I visited a builder of fenced welding cells. Their customers make seat frames, racking and exhausts, and every cell needs a six-axis arc-welding robot arm with its wire feeder: about 3,000 a year. On their present arms the torch cable hangs outside and catches on fixtures. They want it led through the forearm and wrist.

What they ask for:
- Payload of 12 kg at the tool flange, and reach of 1,440 mm from the base axis to the wrist centre.
- Joint speeds, from the base up, of 260, 230, 260, 470, 470 and 700 °/s. The base must slew ±170°.
- Holding moments of 20 N m about the fourth and fifth axes and 10 N m about the sixth.
- The torch tip returns to a seam point within ±0.1 mm.
- Welding at 350 A, 60 % duty, with shielding gas and wire.
- Spatter and grinding dust all day: IP54 for the body, IP67 for the wrist.
- No more than 155 kg with the feeder, because their plinths and hoists are already built.
- After a motor change, a fitter must find the joint's zero on site without measuring equipment.

Fixed by what they already have:
- The plinth takes four M16 anchors on a 260 mm square.
- Their torches need a 62 mm spigot 5 mm long, eight M4 threads and a 4 mm pin hole on a 56 mm circle, and a 50 mm clear bore.
- The cabinet is a separate order. It holds the drives and supplies 200 V, 1.5 kVA on average, and 24 V for brakes and electronics.

They compare us with two other suppliers on price. Our factory cost for the arm with feeder has to stay below €9,000. Processes and suppliers are ours to choose.

**Design reasoning**

**What the numbers ask of the joints**

1. *The shoulder is the hard joint.* At full reach the flange is 1,385 mm from J2, so the payload alone gives 12 × 9.81 × 1.385 = 163 N m. With the estimated weight of the links and feeder it is about 530 N m. J3 carries 12 × 9.81 × 0.77 = 91 N m of payload plus the forearm.

2. *Play matters more than strength.* A planetary gearbox with 3 arcmin of play at J2 would let the flange move 0.00087 × 1,385 = 1.2 mm, against ±0.1 mm allowed. J1 to J3 therefore get two-stage cycloidal reducers, bought with their main bearings built in.

**Links that reach 1,440 mm and stay light**

3. *Link lengths.* J2 sits 155 mm ahead of J1 and 450 mm up. The lower arm is 614 mm, and the forearm is 640 mm forward and 200 mm up: 155 + 614 + √(640² + 200²) = 1,439.5 mm.

4. *Iron below, aluminium above.* The base never moves, so it is ductile iron, which is cheap and stiff. The five large castings above it are A356 aluminium. J2 has some 60 N m to spare, which is 10 kg at the elbow, and iron links would weigh 2.6 times as much.

5. *Sand castings.* The lower arm is a closed box round one long core, which a die could not release. Sand moulds also keep tooling cost low for six large castings at 3,000 a year.

**Driving a wrist with a 50 mm hole through it**

6. *Wrist motors in the forearm.* The alternative puts all three behind the elbow and runs two tube shafts round the torch sleeve. With 4 mm walls and 2 mm gaps, the 55 mm sleeve grows to 79 mm before the J4 gear begins, and the 90 mm J4 bearing grows with it. I lay the J5 and J6 motors across the forearm instead. Each drives a belt in one cheek of a fork, and the torch cable passes between the cheeks.

7. *J4 beside the bore.* A 50:1 strain wave set drives a 50-tooth pinion and a hollow 80-tooth wheel. The pair is lapped, and a jack screw sets its mesh. About 0.02 mm of play at 60 mm radius is 1 arcmin.

8. *J6 without a bought reducer.* The hollow flange needs a ring gear anyway. Belt 60/18, bevels 30/15 and ring gear 100/17 give 39.2:1, which saves a third strain wave set. An eccentric wrist head sets the last mesh.

**Torque and speed, axis by axis**

| Axis | Needed | Available |
|---|---|---|
| J1 | acceleration only | 2.86 × 100 × 0.85 = 243, held to 225 N m; 700 peak |
| J2 | about 530 N m | 5.39 × 129.4 × 0.85 = 593 N m; reducer rated 600 |
| J3 | 91 N m plus forearm | 225 N m; reducer rated 245 |
| J4 | 20 N m | set 16 × 1.6 = 25.6, 24 after losses |
| J5 | 20 N m | 22 N m, limited by the 80:1 set |
| J6 | 10 N m | 0.477 × 39.2 = 18.7 before losses, held to 12 |

9. *Speed.* J2 at 230 °/s turns its motor at 4,960 of 5,000 rpm; J1 and J3 need 4,333. J4 and J5 need 6,267 of 7,000 rpm, and J6 needs 4,575.

10. *Few kinds of motor.* J1 and J3 share a 450 W motor, J2 has 850 W, and all three wrist axes use 150 W. Each is bought with brake and absolute encoder. This serves the cost limit.

11. *Joints and stops.* Sixteen M6 screws on a 165 mm circle hold the lower arm to the J2 reducer. At 10 kN each they grip 16 × 10 × 0.15 × 82.5 = 1,980 N m, against a 1,500 N m peak. The same peak presses a stop pin with 1,500 / 0.118 = 12.7 kN, or 40 MPa of shear in its 20 mm section. An overrun at full speed gives 45 kN there and 75 kN at J1; the cast sockets have yet to be worked out for it.

**Wire, current and signals**

12. *Feeder on the elbow.* It stands behind the barrel, so the wire runs straight along the J4 axis through a cable about half a metre long. On the turret, the wire would bend at J2 and J3.

13. *Welding current.* 350 A at 60 % heats like 350 × √0.6 = 271 A, or 3.4 A/mm² in an 80 mm² cable. The feeder is insulated twice, from its outlet and from its bracket.

14. *Harness.* Cables roll in a U round the J1 pedestal, pass inside the lower arm and wind round the J4 sleeve. Three small boards collect two encoders each, so a five-conductor bus crosses the joints and not six conductors per encoder.

15. *Sealing.* Lip seals close the wrist and J4. A V-ring closes the gap between base and turret. Most covers lie on nitrile gaskets, and the hatch is set on sealant.

**How the pieces are made**

- Base, turret, lower arm, elbow casing, upper arm, wrist body: sand cast with draft, 2.5 mm of stock on machined faces, then milled and painted.
- Belt covers and elbow cover: die-cast A380. Their domes and screw pockets come out of the tool, and only holes are drilled.
- Gears: turned, hobbed and hardened on the teeth. Input gears and J6 pinion are 16MnCr5; the J4 pair and J6 wheel are 42CrMo4.
- Trunnions, hub, flange, J5 shaft: turned 42CrMo4. Housings, caps and retainers: turned 6061-T6.
- Lids, motor bases, feeder bracket: laser-cut steel; only the bracket is bent.
- Gaskets and gland: die-cut nitrile.
- Bought: motors, reducers, bevel pair, belts, pulleys, bearings, seals, drain plugs, connectors, feeder.

**Assembly and service**

1. Press the drain plugs into the base from below, anchor it, fit the J1 reducer and V-ring, and lay both cable loops while the base is open.
2. Lower the turret over the loop tails; fit the J1 motor.
3. Fit the J2 reducer and motor, the lower arm, the J3 reducer, the elbow casing and its motor.
4. Build the J4 output and J4 drive on a bench, fit both and set the mesh.
5. Build wrist and upper arm on a bench. Retaining compound on the ear bearings ties the two cheeks together. Tension the belts in the motor bases' slots.
6. Bolt on the upper arm, thread the harnesses, grease, and close the covers.
7. Add the feeder and the arm's welding lines. Set each encoder with a two-pin gauge in that joint's 4 mm holes.

**Check against the brief**

- Reach: met to the millimetre, 1,439.5 mm.
- Payload: met at full reach on the estimated masses, with 12 % in hand at J2. The 22 N m at J5, less about 1 N m for the wrist's own weight, allows the full 12 kg only up to about 75 mm ahead of the flange, on its axis; J6 allows it about 100 mm to the side.
- Speeds: the motors' top speeds allow all six. The torque left at those speeds, and acceleration, are to be tested. To lift the full load, J2's motor needs 530 / (129.4 × 0.85) = 4.8 N m at 4,960 rpm, but it is rated at about 1,500: its torque curve must cover this, or a larger motor must go in.
- Slew: met. The dog touches its buffer at 170.7°.
- Wrist moments: met at J6, with 12 N m against 10; not shown at J4 (24) and J5 (22). J5 has only 2 N m in hand: the wrist's own weight takes about half of that, and 10 N m held at J6 can put another 0.85 N m on it. J4's spare 4 N m must also carry the wrist, the motors beside its axis (2 × 0.8 × 9.81 × 0.063 = 1 N m) and the forearm casting. These weights have to be worked out before release; either joint may need a larger strain wave set.
- ±0.1 mm: to be tested. It rests on the lapped meshes and on stiffness. First the joints' play must be summed at the torch tip: even 1 arcmin at J2 is 0.4 mm, unless load keeps it to one side.
- 350 A: missed at two bends. The welding cable bends down to about 33 mm radius at the elbow and 47 mm in the base, where 70 mm is usual. Broken strands could overheat and start a fire, so both bends must open to 70 mm; the room for that has to be worked out, and may cost height and weight in the base. Heating is to be tested too. Gas has its hose; the wire's conduit to the feeder isn't in the model yet.
- IP54 and IP67: to be tested. As bare holes the base's floor drains would fail the 5 of IP54, so each holds a sintered bronze plug, pressed in from below before the arm stands on its plinth and blown clean at service through the channel under the foot.
- Mass: met on an estimate of 137 kg, to be weighed.
- Plinth and torch faces: met, with four 18 mm holes on a 260 mm square, a 62 × 5 mm spigot, and eight M4 and a 4 mm pin hole on 56 mm.
- 50 mm clear bore: met. Sleeve, forearm root and flange have it. At the wrist's bend axis a boss behind a small bearing is milled to 25 mm from the centre line, for 2 × 25 = 50 mm; at 24 mm it would leave only 48. The wall behind that bearing is 2.5 mm under its outer ring and 1.9 mm at the thinnest. The bevel pinion pushes away from it, so it carries only the press at fitting: even 1,000 N over π × 11 × 2.5 = 86 mm² is 12 MPa.
- Torch cable led through forearm and wrist: the way is there, though the cable shows between the cheeks. Ours ends at a coupling there, and the torch's own end goes on through the wrist. The welding line to the feeder still climbs outside the lower arm, where it can catch on fixtures; the buyer has to be asked whether it must go inside.
- Zero on site: all six joints have the holes for a two-pin gauge, a service tool supplied separately that isn't drawn yet; at J6 the torch must come off first. The brake leaves with the motor, so what the joint carries must first hang in a sling or rest on a prop, at J2 against 530 N m. The service manual must put this warning ahead of every motor change.
- Supply: to be tested on real cycles. Lifting at full reach and speed takes 530 × 4.0 / 0.85 = 2.5 kW at the motor for a moment, so the cabinet must buffer it.
- €9,000: not costed; suppliers' quotes are needed before release. Sand castings, shared motors and J6 without a reducer serve it.

Trade-offs I accept:
- The welding cable flexes at J1, J2 and J3, so it is a wear part even with wider bends.
- Bending J5 also rolls the flange by 1 in 11.8, which the controller must correct.
- The torch cable will limit J5 and J6 to less travel than the gearing allows.
- The base's floor may hide a small casting void, so the first castings are X-rayed.

The model that follows doesn't have the welding cable's wider bends yet. I'll hold its release for them.

design.py (build123d, millimetres) builds the pieces and their assembly, and ends with product, the parts list, where each made piece names the folder of its shop programs. Its other words: bodies: what moves as one, the first standing still; joins: how the copies of a body hold; joints: a tree, each at 0 in the pose drawn; couples: gears, screws, belts and cables; order: each copy with the way it comes from, and how far; show: about six seconds of the product at work; stands: false if it is held, hung or bolted down; mounted: what a wall, door or bench holds; yearly: how many are made in a year; spec: the ratings, loads, sizes and flows of such a product; drives: what moves each axis; tools: tool points with their payload; harnesses: wires and cables with their ends, holds and runs, cut to length. Part 1 of 5:

FILE: design.py
"""Six-axis hollow-wrist arc welding robot, 1440 mm reach, with its wire feeder.

Each link is drawn with the lower arm upright and the upper arm level, about its own joint: base and turret
about the foot of J1, lower arm about J2, elbow about J3, upper arm and wrist about the wrist centre.
"""
import functools
import math
from bisect import bisect
from collections import defaultdict, namedtuple
from itertools import accumulate

from build123d import *


# ---------------------------------------------------------------- axes
SHOULDER = (155, 450)  # J2: ahead of J1, above the floor
LOWER_ARM = 614  # J2 to J3
ELBOW_RISE = 200  # J3 to the J4 axis
UPPER_ARM = 640  # J3 to the wrist centre
FLANGE_FACE = 100  # wrist centre to the tool face
POSE = {"J1": 0, "J2": -26, "J3": 0, "J4": 0, "J5": -85, "J6": 0}
RANGES = {"J1": (-170, 170), "J2": (-90, 155), "J3": (-85, 150), "J4": (-200, 200), "J5": (-150, 150), "J6": (-455, 455)}
SPEEDS = {"J1": 260, "J2": 230, "J3": 260, "J4": 470, "J5": 470, "J6": 700}
PAYLOAD = 12

# ---------------------------------------------------------------- shop standards
DRAFT = 1.2  # on the upright walls of sand castings
DIE_DRAFT = 3  # die castings
STOCK = 2.5  # left on cast faces that are machined
LEAD_IN = 0.4
SEAL_TAPER, SEAL_TAPER_ANGLE = 3, 25  # on a land that enters its shaft seal from the lip's side
TIGHT, SNUG = 0.02, 0.01  # bearing seats: N7, and M7 for miniature bearings
SLIP = 0.012  # an H7 bearing seat, into which the outer ring is pushed by hand
EASY = 0.05  # play of a ring or spigot that slides in and is then clamped
GRIP = 0.005  # a k5 journal
TRUE = 0.015  # play of a spigot that centres a strain wave set
NIP = 0.03  # a retainer meets its bearing so much before it seats; it is faced to suit at fitting
GAUGE_PIN, SLOT_SWING = 4, 3.5  # the home gauge's pins; degrees each way of a curved slot
GROOVE, GLAND = 2.5, 1.2  # width and closed height of the groove for a 1.5 O-ring
RING_CUTS = {"groove": GROOVE, "track": 12}  # their widths
# Every fixed face of a gear room that has no O-ring is closed with liquid sealant, and so are the hatch, the upper arm's wire way and the leads in the grommets.
# Screws are set with thread locker, which also seals those in through holes. Neither film is drawn
PITCH = {3: 0.5, 4: 0.7, 5: 0.8, 6: 1, 8: 1.25, 10: 1.5, 16: 2}
CLEAR = {3: 3.4, 4: 4.5, 5: 5.5, 6: 6.6, 8: 9, 10: 11, 16: 18}
HEADS = {3: (5.5, 2.5), 4: (7, 3), 5: (8.5, 4), 6: (10, 5), 8: (13, 6), 10: (16, 8), 16: (24, 14)}  # ISO 4762: head, key
WASHERS = {5: (5.3, 10, 1), 6: (6.4, 12, 1.6)}  # ISO 7089
WAYS = {"+X": Vector(1, 0, 0), "-X": Vector(-1, 0, 0), "+Y": Vector(0, 1, 0), "-Y": Vector(0, -1, 0), "+Z": Vector(0, 0, 1), "-Z": Vector(0, 0, -1)}
CENTRE = (0, 0)
UP = (Align.CENTER, Align.CENTER, Align.MIN)
DOWN = (Align.CENTER, Align.CENTER, Align.MAX)


# ---------------------------------------------------------------- places and outlines
# A face is named by the way it looks and its level on that axis; a spot on it gives the other two coordinates.
def sign(way):
    return 1 if way[0] == "+" else -1


def back(way):
    return ("-" if way[0] == "+" else "+") + way[1]


def point(way, level, spot=CENTRE):
    place = list(spot)
    place.insert("XYZ".index(way[1]), level)
    return Vector(*place)


def on(way, level, spot=CENTRE, turn=0):
    """The place of a piece that stands on that face, its own z along the way."""
    return Location(Plane(point(way, level, spot), x_dir=(0, 1, 0) if way[1] == "X" else (1, 0, 0), z_dir=WAYS[way])) * Rot(0, 0, turn)


def polar(radius, angle, centre=CENTRE):
    return centre[0] + radius * math.cos(math.radians(angle)), centre[1] + radius * math.sin(math.radians(angle))


def circle_of(d, count, first=0, centre=CENTRE):
    return [polar(d / 2, first + 360 * k / count, centre) for k in range(count)]


def grid(width, height, centre=CENTRE):
    return [(centre[0] + i * width / 2, centre[1] + j * height / 2) for i, j in ((-1, -1), (1, -1), (1, 1), (-1, 1))]


def oblong(u0, u1, v0, v1, radius=0):
    return [(u0, v0, radius), (u1, v0, radius), (u1, v1, radius), (u0, v1, radius)]


def panel(width, height, radius=0, centre=CENTRE):
    return [(*spot, radius) for spot in grid(width, height, centre)]


def leaning(corners, angle, centre):
    """An outline turned by an angle and moved to a centre."""
    return [(*polar(v, angle + 90, polar(u, angle, centre)), r) for u, v, r in corners]


def inset(corners, by):
    """The outline that lies so far inside another. Corners are (u, v, radius)."""
    spots = [Vector(c[0], c[1]) for c in corners]
    hand = math.copysign(1, sum(a.cross(b).Z for a, b in zip(spots, spots[1:] + spots[:1])))
    out = []
    for k, here in enumerate(spots):
        a, b = (here - spots[k - 1]).normalized(), (spots[(k + 1) % len(spots)] - here).normalized()
        moved = here + Vector(-a.Y - b.Y, a.X + b.X) * (hand * by / (1 + a.dot(b)))
        radius = corners[k][2] and max(corners[k][2] - by * math.copysign(1, hand * a.cross(b).Z), 2)
        out.append((moved.X, moved.Y, radius))
    return out


def outline(corners, way="+Z", level=0):
    """A flat face through corners (u, v) or (u, v, radius)."""
    spots, runs = [point(way, level, c[:2]) for c in corners], []
    for k, here in enumerate(spots):
        radius = corners[k][2] if len(corners[k]) > 2 else 0
        a, b = (spots[k - 1] - here).normalized(), (spots[(k + 1) % len(spots)] - here).normalized()
        half = math.radians(a.get_angle(b)) / 2
        leg = radius / math.tan(half)
        runs.append((here + a * leg, here + (a + b).normalized() * (radius / math.sin(half) - radius), here + b * leg) if radius else (here,))
    edges = []
    for before, run in zip(runs[-1:] + runs, runs):
        if (run[0] - before[-1]).length > 1e-6:
            edges.append(Edge.make_line(before[-1], run[0]))
        if len(run) > 1:
            edges.append(Edge.make_three_point_arc(*run))
    face = Face(Wire(edges))
    return face if face.normal_at().dot(WAYS[way]) > 0 else outline(corners[::-1], way, level)


# ---------------------------------------------------------------- bodies
def prism(way, start, end, corners, draft=0, edge=0):
    """An outline extruded from one level to another, with draft and a rounded far edge."""
    face, depth = outline(corners, way, start), abs(end - start)
    solid = Solid.extrude(face, WAYS[way] * depth)
    if draft:
        walls = [f for f in solid.faces() if abs(f.normal_at().dot(WAYS[way])) < 0.5]
        solid = solid.draft(walls, Plane(on(way, start)), draft)
    if edge:
        solid = solid.fillet(edge, solid.faces().sort_by(Axis((0, 0, 0), WAYS[way]))[-1].edges())
    return solid


def slab(corners, low, high, edges=(0, 0), axis="Y", parting=0):
    """An outline drawn both ways from the parting of a sand mould."""
    return prism("-" + axis, parting, low, corners, DRAFT, edges[0]) + prism("+" + axis, parting, high, corners, DRAFT, edges[1])


def drafted(solid, x0=-600, x1=600, z0=-600, z1=600):
    """Trims a body's flat ends to the draft of a mould that parts at y = 0."""
    return solid & slab(oblong(x0, x1, z0, z1), -260, 260)


def rod(way, start, end, d, spot=CENTRE):
    return Solid.make_cylinder(d / 2, abs(end - start), Plane(on(way, start, spot)))


def boss(way, start, end, d, spot=CENTRE, draft=3):
    """A round boss that is d across at its end."""
    depth = abs(end - start)
    return Solid.make_cone(d / 2 + depth * math.tan(math.radians(draft)), d / 2, depth, Plane(on(way, start, spot)))


def spun(axis, corners, spot=CENTRE):
    """A body of revolution through corners (radius, level) or (radius, level, rounding)."""
    return Solid.revolve(outline(corners, "-Y"), 360, Axis.Z).moved(on("+" + axis, 0, spot, 90 if axis == "X" else 0))


def section(z, x0, x1, y0, y1, full, parting):
    """A rounded section across z, widest at the parting. full: 2 is an ellipse, 6 nearly square."""
    x, half, edges = (x0 + x1) / 2, (x1 - x0) / 2, []
    for high in (y1 - parting, y0 - parting):
        lean = math.tan(math.radians(2 * DRAFT)) * abs(high)
        turns = [k * math.pi / 400 for k in range(401)]
        rise = [abs(math.sin(t)) ** (2 / full) if 0 < k < 400 else 0 for k, t in enumerate(turns)]
        fine = [Vector(x + (half - lean * r) * math.copysign(abs(math.cos(t)) ** (2 / full), math.cos(t)), parting + high * r, z) for t, r in zip(turns, rise)]
        run = [0, *accumulate((b - a).length for a, b in zip(fine, fine[1:]))]
        spots = [(bisect(run, s := run[-1] * k / 12) - 1, s) for k in range(1, 12)]
        points = [fine[0], *(fine[i] + (fine[i + 1] - fine[i]) * ((s - run[i]) / (run[i + 1] - run[i])) for i, s in spots), fine[-1]]
        ends = [Vector(-lean, way * high, 0).normalized() * (run[-1] / 12) for way in (1, -1)]
        edges.append(Edge.make_spline(points, ends, parameters=list(range(13)), scale=False))
    return Wire(edges)


def lofted(rows, parting, count=20):
    """A smooth body along z through rows (z, x0, x1, y0, y1, full), lofted at even steps."""
    steps = [b[0] - a[0] for a, b in zip(rows, rows[1:])]
    rates = [[(v - u) / h for u, v in zip(a, b)] for a, b, h in zip(rows, rows[1:], steps)]
    slopes = [rates[0], *([2 * p * q / (p + q) if p * q > 0 else 0 for p, q in zip(a, b)] for a, b in zip(rates, rates[1:])), rates[-1]]
    wires = []
    for i in range(count):
        z = rows[0][0] + i * sum(steps) / (count - 1)
        k = min(bisect([r[0] for r in rows], z) - 1, len(steps) - 1)
        t, h = (z - rows[k][0]) / steps[k], steps[k]
        row = [(1 + 2 * t) * (1 - t) ** 2 * a + t * (1 - t) ** 2 * h * p + t * t * (3 - 2 * t) * b + t * t * (t - 1) * h * q
               for a, b, p, q in zip(rows[k], rows[k + 1], slopes[k], slopes[k + 1])]
        wires.append(section(*row, parting))
    return Solid.make_loft(wires)


def blended(first, second, radius):
    """Two bodies joined, with a fillet where they meet."""
    both = first + second
    return both.fillet(radius, [e for e in new_edges(first, second, combined=both) if all(s.shell().distance_to(e @ 0.5) < 1e-3 for s in (first, second))])


# ---------------------------------------------------------------- machined features
Cut = namedtuple("Cut", "kind what way level spots size depth")
Casting = namedtuple("Casting", "skin cores")


def faced(what, way, level, corners, rise=8):
    """A flat face: all that stands over it within the outline is milled away."""
    return Cut("face", what, way, level, corners, 0, rise)


def sunk(what, way, floor, d, rise, spots=(CENTRE,)):
    """A round recess or spot face."""
    return Cut("sink", what, way, floor, spots, d, rise)


def seat(what, way, floor, d, depth, spots=(CENTRE,)):
    """An H7 bore with a shoulder and a lead-in."""
    return Cut("seat", what, way, floor, spots, d, depth)


def grooved(what, way, level, d, depth):
    """A face groove for an O-ring of that bore."""
    return Cut("groove", what, way, level, [CENTRE], d + 1.5, depth)


def tracked(what, way, level, d, depth):
    """A flat ring of that mean diameter, one cutter wide."""
    return Cut("track", what, way, level, [CENTRE], d, depth)


def drilled(what, way, level, d, depth, spots):
    return Cut("drill", what, way, level, spots, d, depth)


def reamed(what, way, level, d, depth, spots):
    return Cut("ream", what, way, level, spots, d, depth)


def tapped(what, way, level, size, depth, spots):
    return Cut("tap", what, way, level, spots, size, depth)


def jigged(what, way, level, size, depth, spots):
    """Tapped holes that are made in a drill jig."""
    return Cut("jig", what, way, level, spots, size, depth)


def home_hole(joint, way, level, spot, depth=6):
    """One of a joint's two gauge holes. A two-pin gauge enters both only at the joint's zero, where its encoder is then set."""
    return Cut("gauge", f"{joint} home hole", way, level, [spot], GAUGE_PIN, depth)


def slotted(what, way, level, d, depth, spots):
    """Slots that curve round the piece's axis."""
    return Cut("slot", what, way, level, spots, d, depth)


def slot_arc(spot):
    """Start, middle and end of a curved slot."""
    return [polar(math.hypot(*spot), math.degrees(math.atan2(spot[1], spot[0])) + k * SLOT_SWING) for k in (-1, 0, 1)]


def grease_port(way, level, spot, depth, size=10):
    """A spot face, the thread for a plug, and the drilling to the gear room."""
    return [sunk("grease plug seat", way, level, size + 6, 4, [spot]), tapped("grease port", way, level, size, size + 2, [spot]),
            drilled("grease way", way, level, size - PITCH[size], depth, [spot])]


def machine(cuts):
    """Takes the listed features out of the part that is being built."""
    for kind, _, way, level, spots, size, depth in cuts:
        r = size / 2
        if kind == "face":
            add(prism(way, level, level + sign(way) * depth, spots), mode=Mode.SUBTRACT, clean=False)
            continue
        if kind in RING_CUTS:
            add(spun("Z", oblong(r - RING_CUTS[kind] / 2, r + RING_CUTS[kind] / 2, -depth, 0)).moved(on(way, level)), mode=Mode.SUBTRACT, clean=False)
            continue
        if kind == "slot":
            face = Plane(on(way, level))
            arcs = [Edge.make_three_point_arc(*[face.to_local_coords(point(way, level, place)) for place in slot_arc(spot)]) for spot in spots]
            add([Solid.extrude(Face(arc.offset_2d(r)), (0, 0, -depth)).moved(face.location) for arc in arcs], mode=Mode.SUBTRACT, clean=False)
            continue
        if kind == "sink":
            wall = [(r, 0), (r, depth)]
        elif kind == "seat":
            wall = [(r, 0), (r, depth - LEAD_IN), (r + LEAD_IN, depth)]
        elif kind in ("tap", "jig"):
            core = r - PITCH[size] / 2
            wall = [(core, -depth - 2 * PITCH[size]), (core, -depth), (r, -depth), (r, 0)]
        else:
            wall = [(r, -depth), (r, 0)]
        tool = spun("Z", [(0, wall[0][1] - 0.5 * r * (kind == "gauge")), *wall, (0, wall[-1][1])])
        add([tool.moved(on(way, level, spot)) for spot in spots], mode=Mode.SUBTRACT, clean=False)


def pour(casting):
    """Starts a part as its raw casting."""
    add(casting.skin)
    for core in casting.cores:
        add(core, mode=Mode.SUBTRACT)


# ---------------------------------------------------------------- sizes of the drives
# Two-stage cycloidal reducers. Levels run from the carrier's face toward the spur gears.
Cycloid = namedtuple("Cycloid", "flange body carrier ring ring_count ring_screw hub hub_screw module pinion wheel rated peak grams")
REDUCERS = {
    "J1": Cycloid(183, 154, 132, 170, 12, 8, 88, 10, 1.25, 18, 45, 600, 1500, 8900),
    "J2": Cycloid(176, 154, 128, 165, 16, 6, 88, 10, 1, 17, 55, 600, 1500, 8700),
    "J3": Cycloid(133, 110, 94, 122, 12, 6, 74, 8, 0.8, 18, 45, 245, 612, 3800),
}
RING_PINS = 40
CASE_FRONT, RING_FRONT, RING_BACK, CASE_BACK, SPUR_FRONT, SPUR_BACK, GEAR_ROOM = 8, 20, 42, 54, 55.5, 64, 74
CARRIER_PILOT, CARRIER_WEB, MOTOR_STAND = 4, 14, 30
CRANKS = (0, 120, 240)
# Servo motors: the large frame of J1 to J3, the small frame of the wrist
BIG_FRAME, BIG_PILOT, BIG_CIRCLE, BIG_FLANGE, BIG_SHAFT, BIG_REACH, BIG_CAP = 130, 110, 145, 12, 19, 35, 44
BIG_BODY = {450: 115, 850: 139}  # by watts
BIG_WATTS = {"J1": 450, "J2": 850, "J3": 450}
SOCKET_APART, SOCKET_BACK, SOCKET_OUT = 30, 14, 10  # M17 sockets for power and encoder
SMALL_FRAME, SMALL_PILOT, SMALL_CIRCLE, SMALL_FLANGE, SMALL_SHAFT, SMALL_REACH, SMALL_LENGTH = 40, 30, 46, 5, 8, 19.5, 126
SMALL_SOCKETS = {"power": 98, "encoder": 116}  # behind the flange
SMALL_PLUG_ELBOW, SMALL_PLUG_TAIL, SMALL_NOTCH = 26, 16, 15.4
SHAFT_FLAT = 3  # from the axis of an 8 mm shaft
WELL = panel(136, 136, 28)  # round a large motor
# A hard stop is a hardened pin, pressed into a socket, in a urethane buffer. The pin shears at about 300 kN;
# a drive presses on it with 13 at most, and an overrun at full speed with 45 (J2) to 75 (J1)
STOP_PIN, STOP_SOCKET, STOP_PRESS, STOP_BOSS = (20, 55), 35, 0.04, 42
BUFFER_BORE, BUFFER_D, BUFFER_HIGH = 19.5, 30, 19
EARTH_PAD, EARTH_WASHER, EARTH_RING = 13, 0.5, 0.8  # a masked spot face, and the thickness of serrated washer and ring terminal
BOARD_SIZE, BOARD_HOLES, BOARD_SPACER = (60, 26, 1.6), 52, 5
BOARD_PORTS = {"in": ("J1", -18), "out": ("J2", -11), "first": ("J3", -4), "second": ("J4", 3), "cell": ("J5", 18)}
BUS_NETS = ("+24V", "GND", "DATA+", "DATA-", "SCREEN")
ENCODER_NETS = ("+5V", *BUS_NETS[1:], "BACKUP")
CLIP_BAND, CLIP_SPACER = 1.2, 12
GROMMET_HOLE = 24  # a plug passes once the split grommet is out
WELD_LINE, LOOP_CONDUIT, CONDUIT, BUNDLE, PACK_D, PACK_LONG = 24, 16, 34, 8, 15, 52  # what the clips hold


def clip_reach(d):
    """From a P-clip's screw to the middle of what it holds."""
    return d / 2 + CLIP_BAND + 4


def stop_cuts(joint, way, level, spot):
    return [sunk(f"{joint} stop pad", way, level, STOP_BOSS + 2, 4, [spot]), seat(f"{joint} stop socket", way, level - sign(way) * STOP_SOCKET, STOP_PIN[0] - STOP_PRESS, STOP_SOCKET, [spot])]


def earth_cuts(way, level, spot):
    return [sunk("earth pad", way, level, EARTH_PAD + 1, 4, [spot]), jigged("earth screw", way, level, 4, 6.5, [spot])]


def hub_spots(reducer, centre=CENTRE):
    return [polar(reducer.hub / 2, crank + 60 + step, centre) for crank in CRANKS for step in (-26, 0, 26)]


def ring_spots(reducer, centre=CENTRE):
    return circle_of(reducer.ring, reducer.ring_count, 180 / reducer.ring_count, centre)


def crank_radius(reducer):
    return reducer.module * (reducer.pinion + reducer.wheel) / 2


def gear_room_radius(reducer):
    return math.ceil(crank_radius(reducer) + reducer.module * (reducer.wheel + 2) / 2 + 2.5)


def carrier_cuts(joint, way, level, centre=CENTRE):
    """The web between a reducer's carrier, at that level, and its motor, which stands on that side."""
    r, s = REDUCERS[joint], sign(way)
    return [
        seat(f"{joint} motor pilot", way, level + s * CARRIER_WEB, BIG_PILOT, MOTOR_STAND - CARRIER_WEB, [centre]),
        drilled(f"{joint} carrier screws", way, level + s * CARRIER_WEB, CLEAR[r.hub_screw], CARRIER_WEB + 3, hub_spots(r, centre)),
        tapped(f"{joint} motor screws", way, level + s * MOTOR_STAND, 8, 16, circle_of(BIG_CIRCLE, 4, 45, centre)),
        seat(f"{joint} carrier pilot", back(way), level, r.carrier, CARRIER_PILOT, [centre]),
    ]


def web_core(joint, level, end):
    """Half section of the core through that web, from the carrier's side to the motor's, with stock on the seats."""
    r = REDUCERS[joint].carrier / 2 - STOCK
    return [(r, level - STOCK), (21, level - STOCK), (21, level + CARRIER_WEB + STOCK), (BIG_PILOT / 2 - STOCK, level + CARRIER_WEB + STOCK), (BIG_PILOT / 2 - STOCK, end), (0, end)]


def case_core(joint, level):
    """Half section of the room for a reducer's spur gears and case, whose carrier face lies at that level."""
    r = REDUCERS[joint]
    room, step = gear_room_radius(r), level - CASE_BACK - 1 + STOCK
    return [(0, level - GEAR_ROOM), (room, level - GEAR_ROOM, 5), (room, step), (r.body / 2 - STOCK, step), (r.body / 2 - STOCK, level - RING_BACK + STOCK)]


# ---------------------------------------------------------------- base
FOOT, FOOT_HIGH, ANCHORS, DOWELS = 300, 18, grid(260, 260), grid(200, 264)
DRUM_R, DRUM_TOP, BASE_WALL, BASE_PARTING = 148, 176, 8, 7
BOX_BACK, BOX_FRONT, BOX_HALF, NECK_HALF, BOX_TOP = -242, -168, 142, 104, 142
J1_LEVEL = 165  # the carrier's face
PEDESTAL_R, BASE_FLOOR, BASE_CLIP_LEVEL = 96, 12, 19
J1_STOP, J1_STOP_LEVEL = (-167, 0), BOX_TOP + 5
BOX_MIDDLE = (0, 75)
BOX_SCREWS = [(y, z) for y in (-128, 0, 128) for z in (14, 135)]
BASE_CLIPS = {"main": polar(106, 152), "weld": polar(106, 208)}
EARTH_STUD = polar(120, 180)
# Grease is piped from the connector plate to the sump under the J1 reducer, rises through it and leaves on the turret's deck
J1_INLET, GREASE_PIPE = (0, 100), (12, 160)
DRUM_PLUG = ("+Y", DRUM_R - 2, (0, 60))


@functools.cache
def base_casting():
    foot = slab(panel(FOOT, FOOT, 14), -STOCK, FOOT_HIGH + 1, (0, 4), "Z", BASE_PARTING)
    drum = spun("Z", [(0, BASE_PARTING), (DRUM_R, BASE_PARTING), (DRUM_R - 3, 146), (DRUM_R - 4, 148), (DRUM_R - 4.6, DRUM_TOP, 2), (0, DRUM_TOP)])
    cove = spun("Z", [(0, FOOT_HIGH), (DRUM_R + 8, FOOT_HIGH), (DRUM_R + 8, FOOT_HIGH + 0.8), (DRUM_R - 0.2, FOOT_HIGH + 0.8, 7), (DRUM_R - 1, FOOT_HIGH + 10), (0, FOOT_HIGH + 10)])
    cove &= prism("+Z", 0, 40, panel(FOOT - 9, FOOT - 9, 14), DRAFT)  # blends the drum into the foot
    rear = BOX_BACK - STOCK - 2.5
    half = [(-60, NECK_HALF, 0), (BOX_FRONT, NECK_HALF, 10), (BOX_FRONT, BOX_HALF, 12), (rear, BOX_HALF, 5)]
    box = prism("+Z", BASE_PARTING, BOX_TOP, half + [(x, -y, r) for x, y, r in half[::-1]], DRAFT, 2)
    shoulders = prism("+Z", BASE_PARTING, 128, oblong(-150, -80, -113, 113, 12), DRAFT, 7)
    foot -= [prism("+Z", -STOCK, 5, panel(*size), 45) for size in ((60, 2 * FOOT), (2 * FOOT, 60))]  # channels under the drain holes
    skin = foot + drum + cove + box + shoulders + boss("+Z", BOX_TOP - 2, J1_STOP_LEVEL + STOCK, STOP_BOSS, J1_STOP)
    top, inner = J1_LEVEL - RING_BACK + STOCK, DRUM_R - BASE_WALL
    room = spun("Z", [*case_core("J1", J1_LEVEL), (PEDESTAL_R, top), (PEDESTAL_R, BASE_FLOOR, 5), (inner, BASE_FLOOR, 5), (inner - 4, DRUM_TOP + 25), (0, DRUM_TOP + 25)])
    room += prism("-X", -100, -190, oblong(-92, 92, BASE_FLOOR + 3, BOX_TOP - 9, 8))
    room += prism("-X", BOX_FRONT - 10, BOX_BACK + 16, oblong(-131, 131, BASE_FLOOR + 3, BOX_TOP - 9, 8))
    room += prism("-X", BOX_BACK + 20, BOX_BACK - 30, oblong(-126, 126, 21, 128, 12))
    room -= boss("-Z", BOX_TOP, J1_STOP_LEVEL - STOP_SOCKET - 4, STOP_BOSS - 6, J1_STOP)
    room -= [boss("+Z", BASE_FLOOR - 2, BASE_CLIP_LEVEL, 13, spot) for spot in BASE_CLIPS.values()]
    room -= boss("+Z", BASE_FLOOR - 2, BASE_CLIP_LEVEL + STOCK, EARTH_PAD, EARTH_STUD)
    hollow = spun("Z", [(0, -25), (PEDESTAL_R - 10, -25), (PEDESTAL_R - 9.4, 0), (PEDESTAL_R - 10, J1_LEVEL - GEAR_ROOM - 9, 12), (0, J1_LEVEL - GEAR_ROOM - 9)])
    return Casting(skin, [room, hollow])


BASE_DRAINS = drilled("drain holes", "-Z", 5, 6.6, 10, [polar(118, angle) for angle in (-90, 0, 90)])
DRAIN_PLUG = (10, 4)  # sintered; pressed in from below against a shoulder, so that air blown in from there can't push it out
BASE_CUTS = [
    faced("mounting face", "-Z", 0, panel(FOOT + 16, FOOT + 16, 20), 4),
    drilled("anchor holes", "-Z", 0, CLEAR[16], FOOT_HIGH + 2, ANCHORS),
    reamed("dowel holes", "-Z", 0, 12, FOOT_HIGH + 2, DOWELS),
    seat("drain plug seats", "-Z", 5 + DRAIN_PLUG[1], DRAIN_PLUG[0], DRAIN_PLUG[1], BASE_DRAINS.spots),
    sunk("anchor seats", "+Z", FOOT_HIGH - 1, 32, 4, ANCHORS),
    sunk("pedestal", "+Z", J1_LEVEL - RING_BACK, 2 * PEDESTAL_R + 6, 4),
    seat("J1 case pilot", "+Z", J1_LEVEL - CASE_BACK - 1, REDUCERS["J1"].body, CASE_BACK + 1 - RING_BACK),
    tapped("J1 case screws", "+Z", J1_LEVEL - RING_BACK, 8, 16, ring_spots(REDUCERS["J1"])),
    *stop_cuts("J1", "+Z", J1_STOP_LEVEL, J1_STOP),
    *earth_cuts("+Z", BASE_CLIP_LEVEL, EARTH_STUD),
    faced("connector face", "-X", BOX_BACK, panel(2 * BOX_HALF + 10, 146, 12, BOX_MIDDLE)),
    tapped("plate screws", "-X", BOX_BACK, 5, 11, BOX_SCREWS),
    jigged("grease inlet", "-X", -PEDESTAL_R, 10, 31, [J1_INLET]),
    jigged("cable room plug", "+Y", DRUM_R, 10, 12, [DRUM_PLUG[2]]),
    jigged("clip screws", "+Z", BASE_CLIP_LEVEL, 4, 9, list(BASE_CLIPS.values())),
    home_hole("J1", "+X", DRUM_R - 2.5, (0, 138), 5),
]


def make_base():
    with BuildPart() as base:
        pour(base_casting())
        machine([BASE_DRAINS, *BASE_CUTS])
    return base.part


# ---------------------------------------------------------------- turret
SKIRT_R, SKIRT_LOW, SKIRT_TOP, SKIRT_BORE = 165, 169, 242, 292
V_RING, V_RING_FACE = (287, 6.5, 8), 174  # type L: bore as fitted, height, fitted width; it sits on the drum and wipes the skirt
J1_DOG, J1_DOG_HALF = [(146, 154, 0), (176, 154, 3), (176, 176, 10), (164, 208, 0), (146, 208, 0)], 12  # meets the buffer at 170.7 degrees
TRAY_R, TRAY_HALF, TRAY_FRONT, TRAY_TOP, DECK_TOP, TURRET_WALL = 225, 176, -72, 268, 260, 14
HEAD_R, HEAD_EDGE, LOW_HUB_R = 88, -41, 94
J2_DOGS, J2_DOG_FACE, J2_DOG_FLOOR = ((228, 1), (305, -1)), -45, -25  # the angle of each struck face about J2, and the side where the dog lies
TURRET_SWITCH, TURRET_SWITCH_FACE, TURRET_SWITCH_LEAN = (194, 316), -48, 75
TRAY_PLUG = ("-Y", -166, (-140, 196))
J1_HUB = 150  # seats on the reducer's carrier
J2_LEVEL = -22  # y of the carrier's face
TRAY_FLOOR, TRAY_PADS = 184, 189
UPRIGHT = [(186, 10, 158, -100, 100, 2.6), (230, 10, 182, -112, 112, 2.8), (262, 26, 193, -92, 96, 3), (300, 52, 204, -66, 70, 3.4),
           (345, 67, 216, -44, 40, 4), (385, 70, 226, -39, 14, 4.5), (450, 72, 240, -37, 8, 5)]
UPRIGHT_ROOM = [(205, 60, 146, -80, 80, 2.6), (235, 60, 168, -88, 88, 2.8), (262, 60, 180, -72, 76, 3), (300, 66, 191, -50, 54, 3.2), (352, 84, 203, -28, 20, 3.2)]
# Ribs prop the upright against the foot of the motor's well; they arch over the rolling loops with rounded edges
UPRIGHT_RIB, UPRIGHT_RIBS_AT = [(72, 162), (115, 230, 30), (190, 240), (190, 285), (72, 285)], (-39, 0, 39)
SIDE_COVER = [(-152, 265, 6), (-152, 220, 12), (-92, 181, 20), (36, 181, 22), (54, 250, 40), (8, 296, 36), (-50, 265, 40)]
TROUGH, TROUGH_WALL = [(0, 250, 20), (164, 250, 24), (204, 380, 20), (0, 380, 20)], -43  # room for the conduit
SIDE_FACE, DUCT_WALL = -180, -136
SIDE_SCREWS = [(-143, 256), (-138, 224), (-86, 190), (22, 191), (-62, 256)]
TRAY_SCREWS = [polar(TRAY_R - 7, a) for a in (135, 153, 171, 189, 207, 225)] + [(TRAY_FRONT - 7, y) for y in (-160, -70, 70, 160)]
LIFT_PADS = (-45, 35)
TURRET_CLIP, DUCT_CLIP = (29, 232), (-8, 224)  # x, z of the clips' screws, for the sleeve and for the bundle
DUCT_BACK, DUCT_GROMMET, DUCT_BULKHEAD = -52, (-153, 222), 5  # the wall that shuts the tray off from the duct
TRAY_CLIPS = {"main": (-143, 26), "weld": (-125, -30), "battery": polar(160, 150)}
TRAY_BOARD = (-168, 0)
J1_VENT = ("+Z", DECK_TOP - 3, (-24, 82))
J2_VENT = ("+Z", SHOULDER[1] + HEAD_R - 2, (SHOULDER[0], -3))


def sector(inner, outer, start, end):
    """A four-sided patch between two angles about J2."""
    return [(*polar(r, angle, SHOULDER), 3) for r, angle in ((inner, start), (outer, start), (outer, end), (inner, end))]


def tray_body(wall, low, high):
    r = TRAY_R - wall
    bowl = spun("Z", [(0, low), (r - 24, low, 6), (r, TRAY_TOP - 26, 20), (r, high), (0, high)])
    return bowl & slab(oblong(-300, TRAY_FRONT - wall, 100, 400), wall - TRAY_HALF, TRAY_HALF - wall)


@functools.cache
def turret_casting():
    skirt = spun("Z", [(0, 160), (SKIRT_R, 160), (SKIRT_R, SKIRT_TOP - 6, 14), (0, SKIRT_TOP + 14)])
    deck = slab(oblong(-100, 52, 178, DECK_TOP, 14), -TRAY_HALF + 4, TRAY_HALF - 2, (6, 8))
    tray = tray_body(0, 160, TRAY_TOP + 12)
    skin = blended(drafted(skirt, z0=SKIRT_LOW), lofted(UPRIGHT, 0), 14) - prism("+Y", -150, TROUGH_WALL, TROUGH, 3, 10)
    skin = skin + deck + drafted(tray, z0=SKIRT_LOW, z1=TRAY_TOP + 5.8)
    skin += prism("-Y", -100, SIDE_FACE - STOCK, [(-153, 267, 6), (-153, 218, 12), (-93, 179, 20), (38, 179, 22), (54, 246, 6), (-50, 267, 6)], DRAFT)
    skin += [prism("+Y", 150, TRAY_HALF + 2 + STOCK, oblong(x - 14, x + 14, 184, 254, 13), DRAFT) for x in LIFT_PADS]
    skin += slab(J1_DOG, -J1_DOG_HALF, J1_DOG_HALF)
    for angle, side in J2_DOGS:
        skin -= prism("+Y", -60, J2_DOG_FLOOR, sector(LOW_HUB_R + 4, 140, angle + side, angle - 30 * side), DRAFT)
        skin += slab(sector(HEAD_R - 4, 130, angle, angle + 13 * side), J2_DOG_FACE, 6)
    skin += prism("-Y", 0, TURRET_SWITCH_FACE - STOCK, leaning(panel(42, 22, 10.5), TURRET_SWITCH_LEAN, TURRET_SWITCH), DRAFT)
    skin += boss("-Y", -130, TRAY_PLUG[1] - STOCK, 20, TRAY_PLUG[2])
    face = J2_LEVEL + MOTOR_STAND + STOCK
    head = spun("Y", [(0, HEAD_EDGE - STOCK), (HEAD_R - 1, HEAD_EDGE - STOCK), (HEAD_R, 0), (HEAD_R - 0.3, face), (0, face)], SHOULDER)
    skin += [prism(way, 100 * side, 160 * side, oblong(58, 118, 188, 202, 4), 3, 3) for way, side in (("-Y", -1), ("+Y", 1))]  # lifting ledges
    skin += head
    skin += boss("-Z", SKIRT_LOW + 6, J1_LEVEL - CARRIER_PILOT - STOCK, J1_HUB)

    room = drafted(spun("Z", [(0, 130), (SKIRT_BORE / 2, 130), (SKIRT_BORE / 2, SKIRT_TOP - 18, 8), (0, SKIRT_TOP)]), z0=140)
    room -= prism("+Z", SKIRT_LOW + 3, TRAY_FLOOR, oblong(-200, -102, -200, 200)) - spun("Z", oblong(133, SKIRT_BORE / 2 + 1, 160, 179))
    room -= prism("-Y", DUCT_WALL + 7, SIDE_FACE, oblong(DUCT_BACK - DUCT_BULKHEAD, 80, 192, 250))
    room += drafted(tray_body(TURRET_WALL, TRAY_FLOOR, TRAY_TOP + 40), z1=TRAY_TOP + 30)
    room += lofted(UPRIGHT_ROOM, 0, 12) - prism("+Y", -130, TROUGH_WALL + 11, inset(TROUGH, -9))
    room += prism("+X", -110, DUCT_BACK - DUCT_BULKHEAD, oblong(-168, -104, 200, 246, 10))  # cable way to the duct
    room += rod("+X", DUCT_BACK - 10, DUCT_BACK + 10, GROMMET_HOLE, DUCT_GROMMET)
    room -= rod("+Z", J1_LEVEL + 6, DECK_TOP, 24, J1_VENT[2])
    room -= prism("+Z", J1_LEVEL - CARRIER_PILOT - STOCK, 400, inset(WELL, -11))
    room -= [slab(UPRIGHT_RIB, y - TURRET_WALL / 2, y + TURRET_WALL / 2, (5, 5), parting=y) for y in UPRIGHT_RIBS_AT]
    room -= [boss("+Z", TRAY_FLOOR - 4, TRAY_PADS, 12, spot) for spot in tray_pads()]
    bore = spun("Z", [(0, 150), (REDUCERS["J1"].carrier / 2 - STOCK, 150), *web_core("J1", J1_LEVEL, 210)])
    pad, (x, y) = J1_LEVEL + MOTOR_STAND, J1_VENT[2]
    bore += prism("+Y", 30, y + 5, oblong(x - 6, x + 6, pad - 17, pad - 7, 4))  # to the vent
    well = drafted(prism("+Z", pad - 2, 360, [(x, y, 18) for x, y, _ in WELL]), z1=350) - prism("+Z", pad - 3, pad + STOCK, inset(WELL, 4), 5)
    duct = prism("-Y", DUCT_WALL - STOCK, SIDE_FACE - 20, [(DUCT_BACK, 200, 6), (70, 200, 0), (70, 285, 0), (DUCT_BACK, 285, 0)])
    r = REDUCERS["J2"]
    step = J2_LEVEL - CARRIER_PILOT - STOCK
    eye = spun("Y", [(0, -70), (r.body / 2 - 1, -70), (r.body / 2, step), (r.carrier / 2 - STOCK, step), *web_core("J2", J2_LEVEL, 35)], SHOULDER)
    return Casting(skin, [room + bore + well + duct, eye])


def tray_pads():
    return [*TRAY_CLIPS.values(), *circle_of(BOARD_HOLES, 2, 90, TRAY_BOARD)]


TURRET_CUTS = [
    sunk("J1 hub", "-Z", J1_LEVEL - CARRIER_PILOT, J1_HUB + 6, 4),
    tracked("V-ring face", "-Z", J1_DOG[0][1] - 1, V_RING[0] + 8, V_RING_FACE - J1_DOG[0][1] + 1),
    faced("J1 motor face", "+Z", J1_LEVEL + MOTOR_STAND, inset(WELL, 2), 4),
    faced("J2 motor face", "+Y", J2_LEVEL + MOTOR_STAND, oblong(SHOULDER[0] - 95, SHOULDER[0] + 95, SHOULDER[1] - 68, SHOULDER[1] + 95, 24), 12),
    sunk("head rim", "-Y", HEAD_EDGE, 2 * LOW_HUB_R + 6, 6, [SHOULDER]),
    sunk("J2 case room", "-Y", J2_LEVEL - CARRIER_PILOT, REDUCERS["J2"].body + 5, 16, [SHOULDER]),
    *carrier_cuts("J1", "+Z", J1_LEVEL),
    *carrier_cuts("J2", "+Y", J2_LEVEL, SHOULDER),
    *grease_port(*J1_VENT, 72),
    *grease_port(*J2_VENT, 33),
    *grease_port(*TRAY_PLUG, 42),
    home_hole("J1", "+X", J1_DOG[1][0], (0, 162)),
    home_hole("J2", "+X", SHOULDER[0] + HEAD_R, (-12, SHOULDER[1])),
    faced("limit switch pad", "-Y", TURRET_SWITCH_FACE, leaning(panel(46, 26, 11), TURRET_SWITCH_LEAN, TURRET_SWITCH), 20),
    tapped("limit switch holes", "-Y", TURRET_SWITCH_FACE, 4, 7, circle_of(20, 2, TURRET_SWITCH_LEAN, TURRET_SWITCH)),
    faced("tray rim", "+Z", TRAY_TOP, oblong(-235, TRAY_FRONT + 3, -190, 190, 12)),
    tapped("tray cover screws", "+Z", TRAY_TOP, 5, 11, TRAY_SCREWS),
    jigged("clip screws", "+Z", TRAY_PADS, 4, 9, list(TRAY_CLIPS.values())),
    jigged("board screws", "+Z", TRAY_PADS, 3, 7, circle_of(BOARD_HOLES, 2, 90, TRAY_BOARD)),
    faced("side cover face", "-Y", SIDE_FACE, oblong(-162, 64, 172, 274, 12), 4),
    tapped("side cover screws", "-Y", SIDE_FACE, 5, 11, SIDE_SCREWS),
    faced("duct wall", "-Y", DUCT_WALL, oblong(-20, 66, 201, 285, 12), 4),
    tapped("duct clip screws", "-Y", DUCT_WALL, 4, 9, [TURRET_CLIP, DUCT_CLIP]),
    faced("lifting pads", "+Y", TRAY_HALF + 2, oblong(-68, 58, 178, 260, 12), 4),
    tapped("lifting bracket holes", "+Y", TRAY_HALF + 2, 10, 16, [(x, z) for x in LIFT_PADS for z in (197, 241)]),
]


def make_turret():
    with BuildPart() as turret:
        pour(turret_casting())
        machine(TURRET_CUTS)
    return turret.part


# ---------------------------------------------------------------- lower arm
ARM_PARTING = -106
ARM_ROWS = [(-25, -78, 78, -114, -60, 5), (20, -93, 81, -119, -54, 5), (80, -112, 52, -138, -56, 4.5), (130, -120, 16, -160, -70, 4), (190, -120, -4, -176, -86, 4),
            (260, -119, -6, -178, -90, 4), (395, -115, -3, -178, -90, 4), (450, -108, 6, -176, -86, 4), (500, -92, 27, -164, -74, 4), (545, -75, 48, -149, -64, 4),
            (590, -66, 62, -136, -62, 4), (625, -58, 58, -126, -64, 4)]
ARM_ROOM = [(92, -102, 30, -132, -69, 3.5), (130, -111, 5, -150, -80, 3.5), (190, -112, -12, -168, -94, 4), (260, -111, -14, -170, -98, 4),
            (395, -107, -11, -170, -98, 4), (450, -100, -2, -168, -94, 4), (500, -83, 18, -155, -83, 3.5), (536, -69, 32, -143, -76, 3.5)]
SCOOPS = [[(-94, 98, 18), (10, 98, 20), (-40, 196, 24), (-98, 196, 24)], [(-88, 446, 24), (-28, 446, 24), (22, 532, 14), (-58, 532, 14)]]
ELBOW_AXIS = (0, LOWER_ARM)
J3_LEVEL = -55  # y of the carrier's face
LOW_HUB_EDGE, LOW_HUB_SEAT, DOME_R, DOME_TOP = -44, -109, 63, -123
TOP_HUB_R, TOP_HUB_EDGE, TOP_HUB_TOP = 74, -55, -139
# The buffers meet turret and elbow about 3 degrees past the ends of the ranges
ARM_STOPS = {"J2 rear": (polar(118, 128), -48), "J2 front": (polar(118, 110), -48), "J3": (polar(127, 264, ELBOW_AXIS), -54)}
ARM_PORTS, PORT_D, PORT_FACE = [(-60, 226), (-58, 418)], 50, -88  # core holes on the inner face
ARM_CLIP_LEVEL, ARM_GRIP_LEVEL, GRIP_APART, ARM_EARTH = -167, -166, 18, (-72, 238)
ARM_PAD = (-61, 300)  # for the user's equipment, on the inner face
SADDLES, SADDLE_FACE, SADDLE_HOLES = [(-63, 212), (-58, 430)], -180, 40
ARM_PLUGS = [((0, -38), DOME_TOP + 3), (polar(34, 90, ELBOW_AXIS), TOP_HUB_TOP + 1)]
ARM_LUG = oblong(-6, 26, 80, 130, 4)  # over the shoulder hub


def arm_clip_spots():
    return [(x + 18, z) for x, z in ARM_PORTS]


def arm_grip_spots():
    """The screws of the clips that grip the bundle where it leaves the two sleeves."""
    return [(x - clip_reach(CONDUIT) + clip_reach(BUNDLE), z + step) for (x, z), step in zip(arm_clip_spots(), (GRIP_APART, -GRIP_APART))]


@functools.cache
def lower_arm_casting():
    low = spun("Y", [(0, DOME_TOP - 2), (DOME_R, DOME_TOP + 1, 6), (DOME_R + 6, LOW_HUB_SEAT - 3, 3), (LOW_HUB_R - 0.3, LOW_HUB_SEAT - 2, 3), (LOW_HUB_R, ARM_PARTING),
                     (LOW_HUB_R - 1.4, LOW_HUB_EDGE + STOCK), (0, LOW_HUB_EDGE + STOCK)])
    top = spun("Y", [(0, TOP_HUB_TOP - 2), (TOP_HUB_R - 0.8, TOP_HUB_TOP, 30), (TOP_HUB_R, ARM_PARTING), (TOP_HUB_R - 1.2, TOP_HUB_EDGE + STOCK), (0, TOP_HUB_EDGE + STOCK)], ELBOW_AXIS)
    skin = blended(lofted(ARM_ROWS, ARM_PARTING, 27), top, 10) + low
    skin += [boss("+Y", -96, level + STOCK, STOP_BOSS, spot, DRAFT) for spot, level in ARM_STOPS.values()]
    skin += prism("+Y", ARM_PARTING, PORT_FACE + STOCK, panel(92, 58, 8, ARM_PAD), 3)
    skin += [boss("+Y", -97, PORT_FACE + STOCK, 60, spot, 20) for spot in ARM_PORTS]
    skin += [prism("-Y", -160, SADDLE_FACE - STOCK, panel(60, 26, 6, spot), 3) for spot in SADDLES]
    skin += prism("+Y", ARM_PARTING, LOW_HUB_EDGE - 7, ARM_LUG, 2, 2)
    room = lofted(ARM_ROOM, ARM_PARTING - 14, 18)
    room -= [boss("+Y", -176, ARM_CLIP_LEVEL, 12, spot) for spot in arm_clip_spots()] + [boss("+Y", -176, ARM_GRIP_LEVEL, 12, spot) for spot in arm_grip_spots()]
    room -= boss("+Y", -176, ARM_CLIP_LEVEL + STOCK, EARTH_PAD, ARM_EARTH)
    room -= [boss("-Y", level, level - STOP_SOCKET - 6, STOP_BOSS - 6, spot) for spot, level in ARM_STOPS.values()]
    room += [prism("-Y", -118, -200, scoop) for scoop in SCOOPS]
    room += [rod("+Y", -110, -62, PORT_D - 2 * STOCK, spot) for spot in ARM_PORTS]
    cups = [spun("Y", [*case_core(joint, level), (r := REDUCERS[joint].flange / 2 - 1.5, level - RING_BACK + STOCK), (r, -20), (0, -20)], spot)
            for joint, level, spot in (("J2", J2_LEVEL, CENTRE), ("J3", J3_LEVEL, ELBOW_AXIS))]
    return Casting(skin, [room, *cups])


def hub_cuts(joint, level, edge, radius, centre):
    r = REDUCERS[joint]
    return [
        sunk(f"{joint} hub rim", "+Y", edge, 2 * radius + 4, 4, [centre]),
        sunk(f"{joint} flange seat", "+Y", level - RING_BACK, r.flange + 1, edge - level + RING_BACK, [centre]),
        seat(f"{joint} case pilot", "+Y", level - CASE_BACK - 1, r.body, CASE_BACK + 1 - RING_BACK, [centre]),
    ]


LOWER_ARM_CUTS = [
    *hub_cuts("J2", J2_LEVEL, LOW_HUB_EDGE, LOW_HUB_R, CENTRE),
    *hub_cuts("J3", J3_LEVEL, TOP_HUB_EDGE, TOP_HUB_R, ELBOW_AXIS),
    drilled("J2 case screws", "+Y", J2_LEVEL - RING_BACK, CLEAR[6], 46, ring_spots(REDUCERS["J2"])),
    tapped("J3 case screws", "+Y", J3_LEVEL - RING_BACK, 6, 15, ring_spots(REDUCERS["J3"], ELBOW_AXIS)),
    *[cut for joint, (spot, level) in ARM_STOPS.items() for cut in stop_cuts(joint, "+Y", level, spot)],
    *earth_cuts("+Y", ARM_CLIP_LEVEL, ARM_EARTH),
    home_hole("J2", "+X", LOW_HUB_R, (-84, 0)),
    home_hole("J3", "-X", -TOP_HUB_R, (-104, LOWER_ARM)),
    faced("equipment pad", "+Y", PORT_FACE, panel(100, 66, 11, ARM_PAD), 4),
    tapped("equipment holes", "+Y", PORT_FACE, 6, 9, grid(76, 42, ARM_PAD)),
    tapped("small equipment holes", "+Y", PORT_FACE, 4, 7, grid(52, 22, ARM_PAD)),
    sunk("port faces", "+Y", PORT_FACE, 66, 4, ARM_PORTS),
    sunk("ports", "+Y", PORT_FACE - 14, PORT_D, 14, ARM_PORTS),
    jigged("conduit clip screws", "+Y", ARM_CLIP_LEVEL, 4, 6.5, arm_clip_spots()),
    jigged("bundle clip screws", "+Y", ARM_GRIP_LEVEL, 4, 7, arm_grip_spots()),
    sunk("J2 screw seats", "-Y", LOW_HUB_SEAT, 12, 32, ring_spots(REDUCERS["J2"])),
    *[faced("saddle pad", "-Y", SADDLE_FACE, panel(72, 36, 11, spot), 4) for spot in SADDLES],
    tapped("saddle screws", "-Y", SADDLE_FACE, 5, 10, [hole for spot in SADDLES for hole in circle_of(SADDLE_HOLES, 2, 0, spot)]),
    *[sunk("grease plug seat", "-Y", level, 16, 6, [spot]) for spot, level in ARM_PLUGS],
    *[tapped("grease port", "-Y", level, 10, depth, [spot]) for (spot, level), depth in zip(ARM_PLUGS, (27, 12))],
]


def make_lower_arm():
    with BuildPart() as arm:
        pour(lower_arm_casting())
        machine(LOWER_ARM_CUTS)
    return arm.part


# ---------------------------------------------------------------- elbow casing
BLOCK = [(-79, -79, 38), (48, -79, 38), (246, 130, 12), (246, 190, 14), (116, 190, 14), (116, 86, 30), (-79, 86, 14)]
BLOCK_NEAR, BLOCK_FAR, FEEDER_PAD = -52, 50, 88
BARREL_R, BARREL_BACK, BARREL_FRONT = 78, 96, 257
ROLL_AXIS = (0, ELBOW_RISE)
HOUSING = [(BARREL_BACK - 6, 276, 8), (247, 276, 50), (247, 114, 50), (BARREL_BACK - 6, 114, 8)]
HOUSING_FACE = -148
J4_MODULE, J4_WHEEL, J4_PINION = 1.5, 80, 50
J4_DRIVE = (-J4_MODULE * (J4_WHEEL + J4_PINION) / 2, ELBOW_RISE)
J4_SEAT, J4_BORE, BULKHEAD, J4_TEETH, J4_BEARING_AT = 176, 80, (200, 214), (220, 234), 239
J4_BEARING, J4_REAR_SEAL, J4_FRONT_SEAL = (90, 130, 16), (90, 105, 10), (100, 114, 8)
HOUSING_SCREWS = [(106, 267), (160, 267), (219, 258), (238, 200), (219, 132), (176, 123)]
CAP_SCREWS = [polar(70.5, a, ROLL_AXIS) for a in (0, 60, 120, 240, 300)]
PLATE_SCREWS = [(-136, 267), (-136, 123), (-80, 123)]
HATCH, HATCH_D, HATCH_CIRCLE = (116, 49), 72, 61
SPOUT, SPOUT_ANGLE, SPOUT_WIDE, SPOUT_LONG = (119, 121), 45, 64, 52  # of the elbow cover: the middle of its mouth
ELBOW_CLIP = polar(clip_reach(CONDUIT), SPOUT_ANGLE - 90, polar(12, SPOUT_ANGLE, SPOUT))
SPOUT_WALL = (22, 28)  # behind the mouth: the wall where a gland grips and seals the bundle
ELBOW_BATTERY, ELBOW_BOARD, ROLL_CLIP = (202, ELBOW_RISE), (182, ELBOW_RISE), (0, 146)
ROLL_LUG = 110
FEEDER_SCREWS = grid(90, 20, (-10, -8))
FEEDER_PADS = sorted({x for x, _ in FEEDER_SCREWS})
J3_DOG = [(-34, 70, 0), (-29, 122.5, 3), (-12, 122.5, 8), (12, 70, 0)]
J3_VENT = ("-X", BLOCK[0][0] + 2, (-35.5, 0))
J4_PLUG, SWITCH_PAD, BLOCK_PLUG, BARREL_PAD = (226, 0), (118, 34), ("-Y", BLOCK_NEAR + 1, (92, 12)), oblong(123, 151, 268, 282, 2)
RETAINER_CIRCLE, J4_DRIVE_CIRCLE = 142, 90
# The J4 drive can shift so far each way in its bore: a jack screw pushes it into mesh, then its flange is clamped
J4_SHIFT, J4_JACK = 0.2, (212, ELBOW_RISE)


def spout(start, end, width, radius):
    """An oblong along the conduit where it enters the elbow cover."""
    return leaning(oblong(start, end, -width / 2, width / 2, radius), SPOUT_ANGLE, SPOUT)

@functools.cache
def elbow_casting():
    barrel = spun("X", [(0, 60), (BARREL_R, 60), (BARREL_R, 280), (0, 280)], ROLL_AXIS)
    skin = blended(slab(BLOCK, BLOCK_NEAR, BLOCK_FAR, (10, 6)), drafted(barrel, BARREL_BACK - 6, BARREL_FRONT + 4.5), 8)
    skin += prism("-Y", 0, HOUSING_FACE - STOCK, HOUSING, DRAFT)
    skin += [prism("-Y", 0, HOUSING_FACE - STOCK, spout(-3, SPOUT_LONG, SPOUT_WIDE + 6, 15), DRAFT), slab(BARREL_PAD, -14, 14, (2, 2))]
    skin += boss("-Y", BLOCK_NEAR + 2, J3_LEVEL - CARRIER_PILOT - STOCK, 106)
    skin += boss("+Y", 20, BLOCK_FAR + 1 + STOCK, HATCH_D, HATCH, DRAFT)
    skin += prism("-Y", BLOCK_NEAR + 2, BLOCK_NEAR - 1.5 - STOCK, panel(40, 20, 9.5, SWITCH_PAD), 10)
    skin += [slab(oblong(x - 12, x + 12, 70, FEEDER_PAD + STOCK, 2), -26, 24) for x in FEEDER_PADS]
    skin += prism("-Y", 0, BLOCK_NEAR + 1, J3_DOG, DRAFT)
    bore = spun("X", [(0, 60), (63, 60), (63, BULKHEAD[0], 5), (45, BULKHEAD[0]), (45, BULKHEAD[1] + STOCK), (60, BULKHEAD[1] + STOCK), (60, 300), (0, 300)], ROLL_AXIS)
    side = prism("-Y", -40, HOUSING_FACE - 25, [(66, 261, 0), (232, 261, 36), (232, 129, 36), (66, 129, 0)])
    side -= rod("+X", BULKHEAD[0], 300, 2 * BARREL_R - 4, ROLL_AXIS)
    side -= prism("-Y", HOUSING_FACE + 7, HOUSING_FACE - STOCK, spout(-20, SPOUT_WALL[1] + 2, SPOUT_WIDE + 6, 8))  # the spout's floor
    room = drafted(bore, 66, 290) + side
    room -= prism("+X", J4_SEAT - STOCK, 250, [(-53, 154, 30), (-53, 246, 30), (HOUSING_FACE - STOCK, 246, 5), (HOUSING_FACE - STOCK, 154, 5)]) - rod("+X", BULKHEAD[1] + STOCK, 300, 120, ROLL_AXIS)
    room += rod("+X", 160, J4_TEETH[1] - 0.5, J4_BORE - 2 * STOCK - 1, J4_DRIVE)
    room -= prism("+X", ROLL_LUG, ROLL_LUG + 12, oblong(-8, 8, 130, ROLL_CLIP[1] + 5, 4))
    room += prism("+Y", -42, 40, [(79, -33, 5), (213, 108, 4), (127, 108, 5), (127, 76, 26), (79, 76, 5)])
    room += prism("+Z", 95, 160, oblong(130, 164, -41, -14, 8))
    room += rod("+Y", 30, 80, 48, HATCH)
    well = prism("+Y", J3_LEVEL + MOTOR_STAND + STOCK, 80, WELL)
    well += spun("Y", [(0, -85), (REDUCERS["J3"].carrier / 2 - STOCK, -85), *web_core("J3", J3_LEVEL, 0)])
    return Casting(skin, [room, well])


ELBOW_CUTS = [
    faced("J3 motor face", "+Y", J3_LEVEL + MOTOR_STAND, inset(WELL, 0.5), 4),
    sunk("J3 hub", "-Y", J3_LEVEL - CARRIER_PILOT, 112, 4),
    *carrier_cuts("J3", "+Y", J3_LEVEL),
    sunk("hatch face", "+Y", BLOCK_FAR + 1, HATCH_D + 4, 4, [HATCH]),
    tapped("hatch screws", "+Y", BLOCK_FAR + 1, 4, 8, circle_of(HATCH_CIRCLE, 4, 45, HATCH)),
    faced("limit switch pad", "-Y", BLOCK_NEAR - 1.5, panel(48, 28, 11, SWITCH_PAD), 4),
    tapped("limit switch holes", "-Y", BLOCK_NEAR - 1.5, 4, 7, circle_of(20, 2, 0, SWITCH_PAD)),
    faced("side cover face", "-Y", HOUSING_FACE, oblong(82, 254, 94, 284, 12), 4),
    tapped("cover and clip screws", "-Y", HOUSING_FACE, 4, 7, [*HOUSING_SCREWS, ELBOW_CLIP]),
    tapped("battery clip screw", "-Y", HOUSING_FACE, 4, 6.5, [ELBOW_BATTERY]),
    tapped("J4 jack screw", "-Y", HOUSING_FACE, 6, 12, [J4_JACK]),
    tapped("wrist harness clip screw", "-X", ROLL_LUG, 4, 7, [ROLL_CLIP]),
    tapped("board screws", "-Y", HOUSING_FACE, 3, 7, circle_of(BOARD_HOLES, 2, 90, ELBOW_BOARD)),
    sunk("barrel front", "+X", BARREL_FRONT, 2 * BARREL_R + 6, 8, [ROLL_AXIS]),
    seat("J4 bearing seat", "+X", J4_BEARING_AT, J4_BEARING[1] + EASY, BARREL_FRONT - J4_BEARING_AT, [ROLL_AXIS]),
    sunk("J4 wheel room", "+X", BULKHEAD[1], 125, J4_BEARING_AT - BULKHEAD[1], [ROLL_AXIS]),
    seat("J4 seal seat", "+X", BULKHEAD[1] - J4_REAR_SEAL[2], J4_REAR_SEAL[1], J4_REAR_SEAL[2], [ROLL_AXIS]),
    sunk("bulkhead bore", "+X", BULKHEAD[0] - 1, 95, 6, [ROLL_AXIS]),
    tapped("retainer screws", "+X", BARREL_FRONT, 5, 13, circle_of(RETAINER_CIRCLE, 8, 22.5, ROLL_AXIS)),
    faced("rear face", "-X", BARREL_BACK, [(-160, 110, 12), (-76, 110, 12), (-54, 123.2, 12), (86, 123.2, 12), (86, 286, 12), (-160, 286, 12)], 10),
    sunk("J4 drive seat", "-X", J4_SEAT, 106, 6, [J4_DRIVE]),
    seat("J4 drive bore", "-X", J4_TEETH[1] + 2, J4_BORE, J4_TEETH[1] + 2 - J4_SEAT, [J4_DRIVE]),
    tapped("J4 drive screws", "-X", J4_SEAT, 5, 14, circle_of(J4_DRIVE_CIRCLE, 4, 45, J4_DRIVE)),
    tapped("cap and plate screws", "-X", BARREL_BACK, 4, 10, CAP_SCREWS + PLATE_SCREWS),
    *grease_port(*J3_VENT, 24),
    *grease_port(*BLOCK_PLUG, 12),
    home_hole("J3", "-X", BLOCK[0][0], (0, 0)),
    home_hole("J4", "-Z", ELBOW_RISE - BARREL_R, (BARREL_FRONT - 6, 0)),
    *[faced("feeder pad", "+Z", FEEDER_PAD, oblong(x - 17, x + 17, -34, 32, 11), 4) for x in FEEDER_PADS],
    tapped("feeder bracket screws", "+Z", FEEDER_PAD, 6, 12, FEEDER_SCREWS),
    sunk("grease plug seat", "+Z", ELBOW_RISE + BARREL_R - 2, 16, 4, [J4_PLUG]),
    tapped("grease port", "+Z", ELBOW_RISE + BARREL_R - 2, 10, 20, [J4_PLUG]),
]


def make_elbow_casing():
    with BuildPart() as casing:
        pour(elbow_casting())
        machine(ELBOW_CUTS)
    return casing.part


# ---------------------------------------------------------------- upper arm
ROOT = 268 - UPPER_ARM  # the face that is bolted to the J4 hub
CHEEK_R, FORK_HALF, CHEEK_PAD, CHEEK_RIM, CHEEK_WALL = 55, 62, 68, 80, 5
CHEEK = [(-367, 0, 14), (-312, 0, 40), (-266, 19, 60), (-66, -30, 60), (-32, -CHEEK_R, 60), (CHEEK_R, -CHEEK_R, 54), (CHEEK_R, CHEEK_R, 54), (-48, CHEEK_R, 150), (-236, 104, 200), (-367, 104, 14)]
COVER_SCREWS = [(-362, 86), (-362, 20), (-320, 5), (-226, 14), (-140, -7), (-32, -43), polar(50.5, -40), polar(50.5, 35), (-48, 51), (-130, 71), (-205, 91), (-286, 99)]
BRIDGE_FRONT, BRIDGE_UNDER, BRIDGE_FLOOR = -160, 26, 31
WIDE_RIM, WIDE_RIM_ENDS = 12, (-226, -48)  # the rims that carry the wrist's side load into the bridge
BELT_PITCH, BELT_PLANE, MOTOR_RISE = 3, 82.3, 63
Belt = namedtuple("Belt", "way length width small large")
BELTS = {"J5": Belt("+Y", 603, 6, 26, 26), "J6": Belt("-Y", 789, 8, 18, 60)}
BASE_SLOTS = (28, 54)  # screws of a motor base
HUB_CIRCLE, HUB_PILOT, WIRE_HOLE = 74, 60, 12  # the wrist harness passes the wire way with its plugs on
HUB_SCREWS = [polar(HUB_CIRCLE / 2, a) for a in (-15, -65, -115, -165, 150, 30)]
WIRE_WAY = polar(HUB_CIRCLE / 2, 90)
HUB_DOWEL, DOWEL, DOWEL_OUT, DOWEL_SLIDE = polar(HUB_CIRCLE / 2, 120), (6, 50), 8, 6.02  # pressed into the hub, it clocks wheel and arm
MOTOR_ROOM = SMALL_LENGTH - CHEEK_PAD + 3  # half its width: the cast wall stays 3 clear of a motor's end
CRANKED, CRANK_AT, CRANK_WALL = {"+Y": 0, "-Y": 4.5}, -80, 8  # the J6 cheek steps outward round the ear's seal
CHEEK_HOME = (0, CHEEK_R - 5)  # the boss for a gauge hole
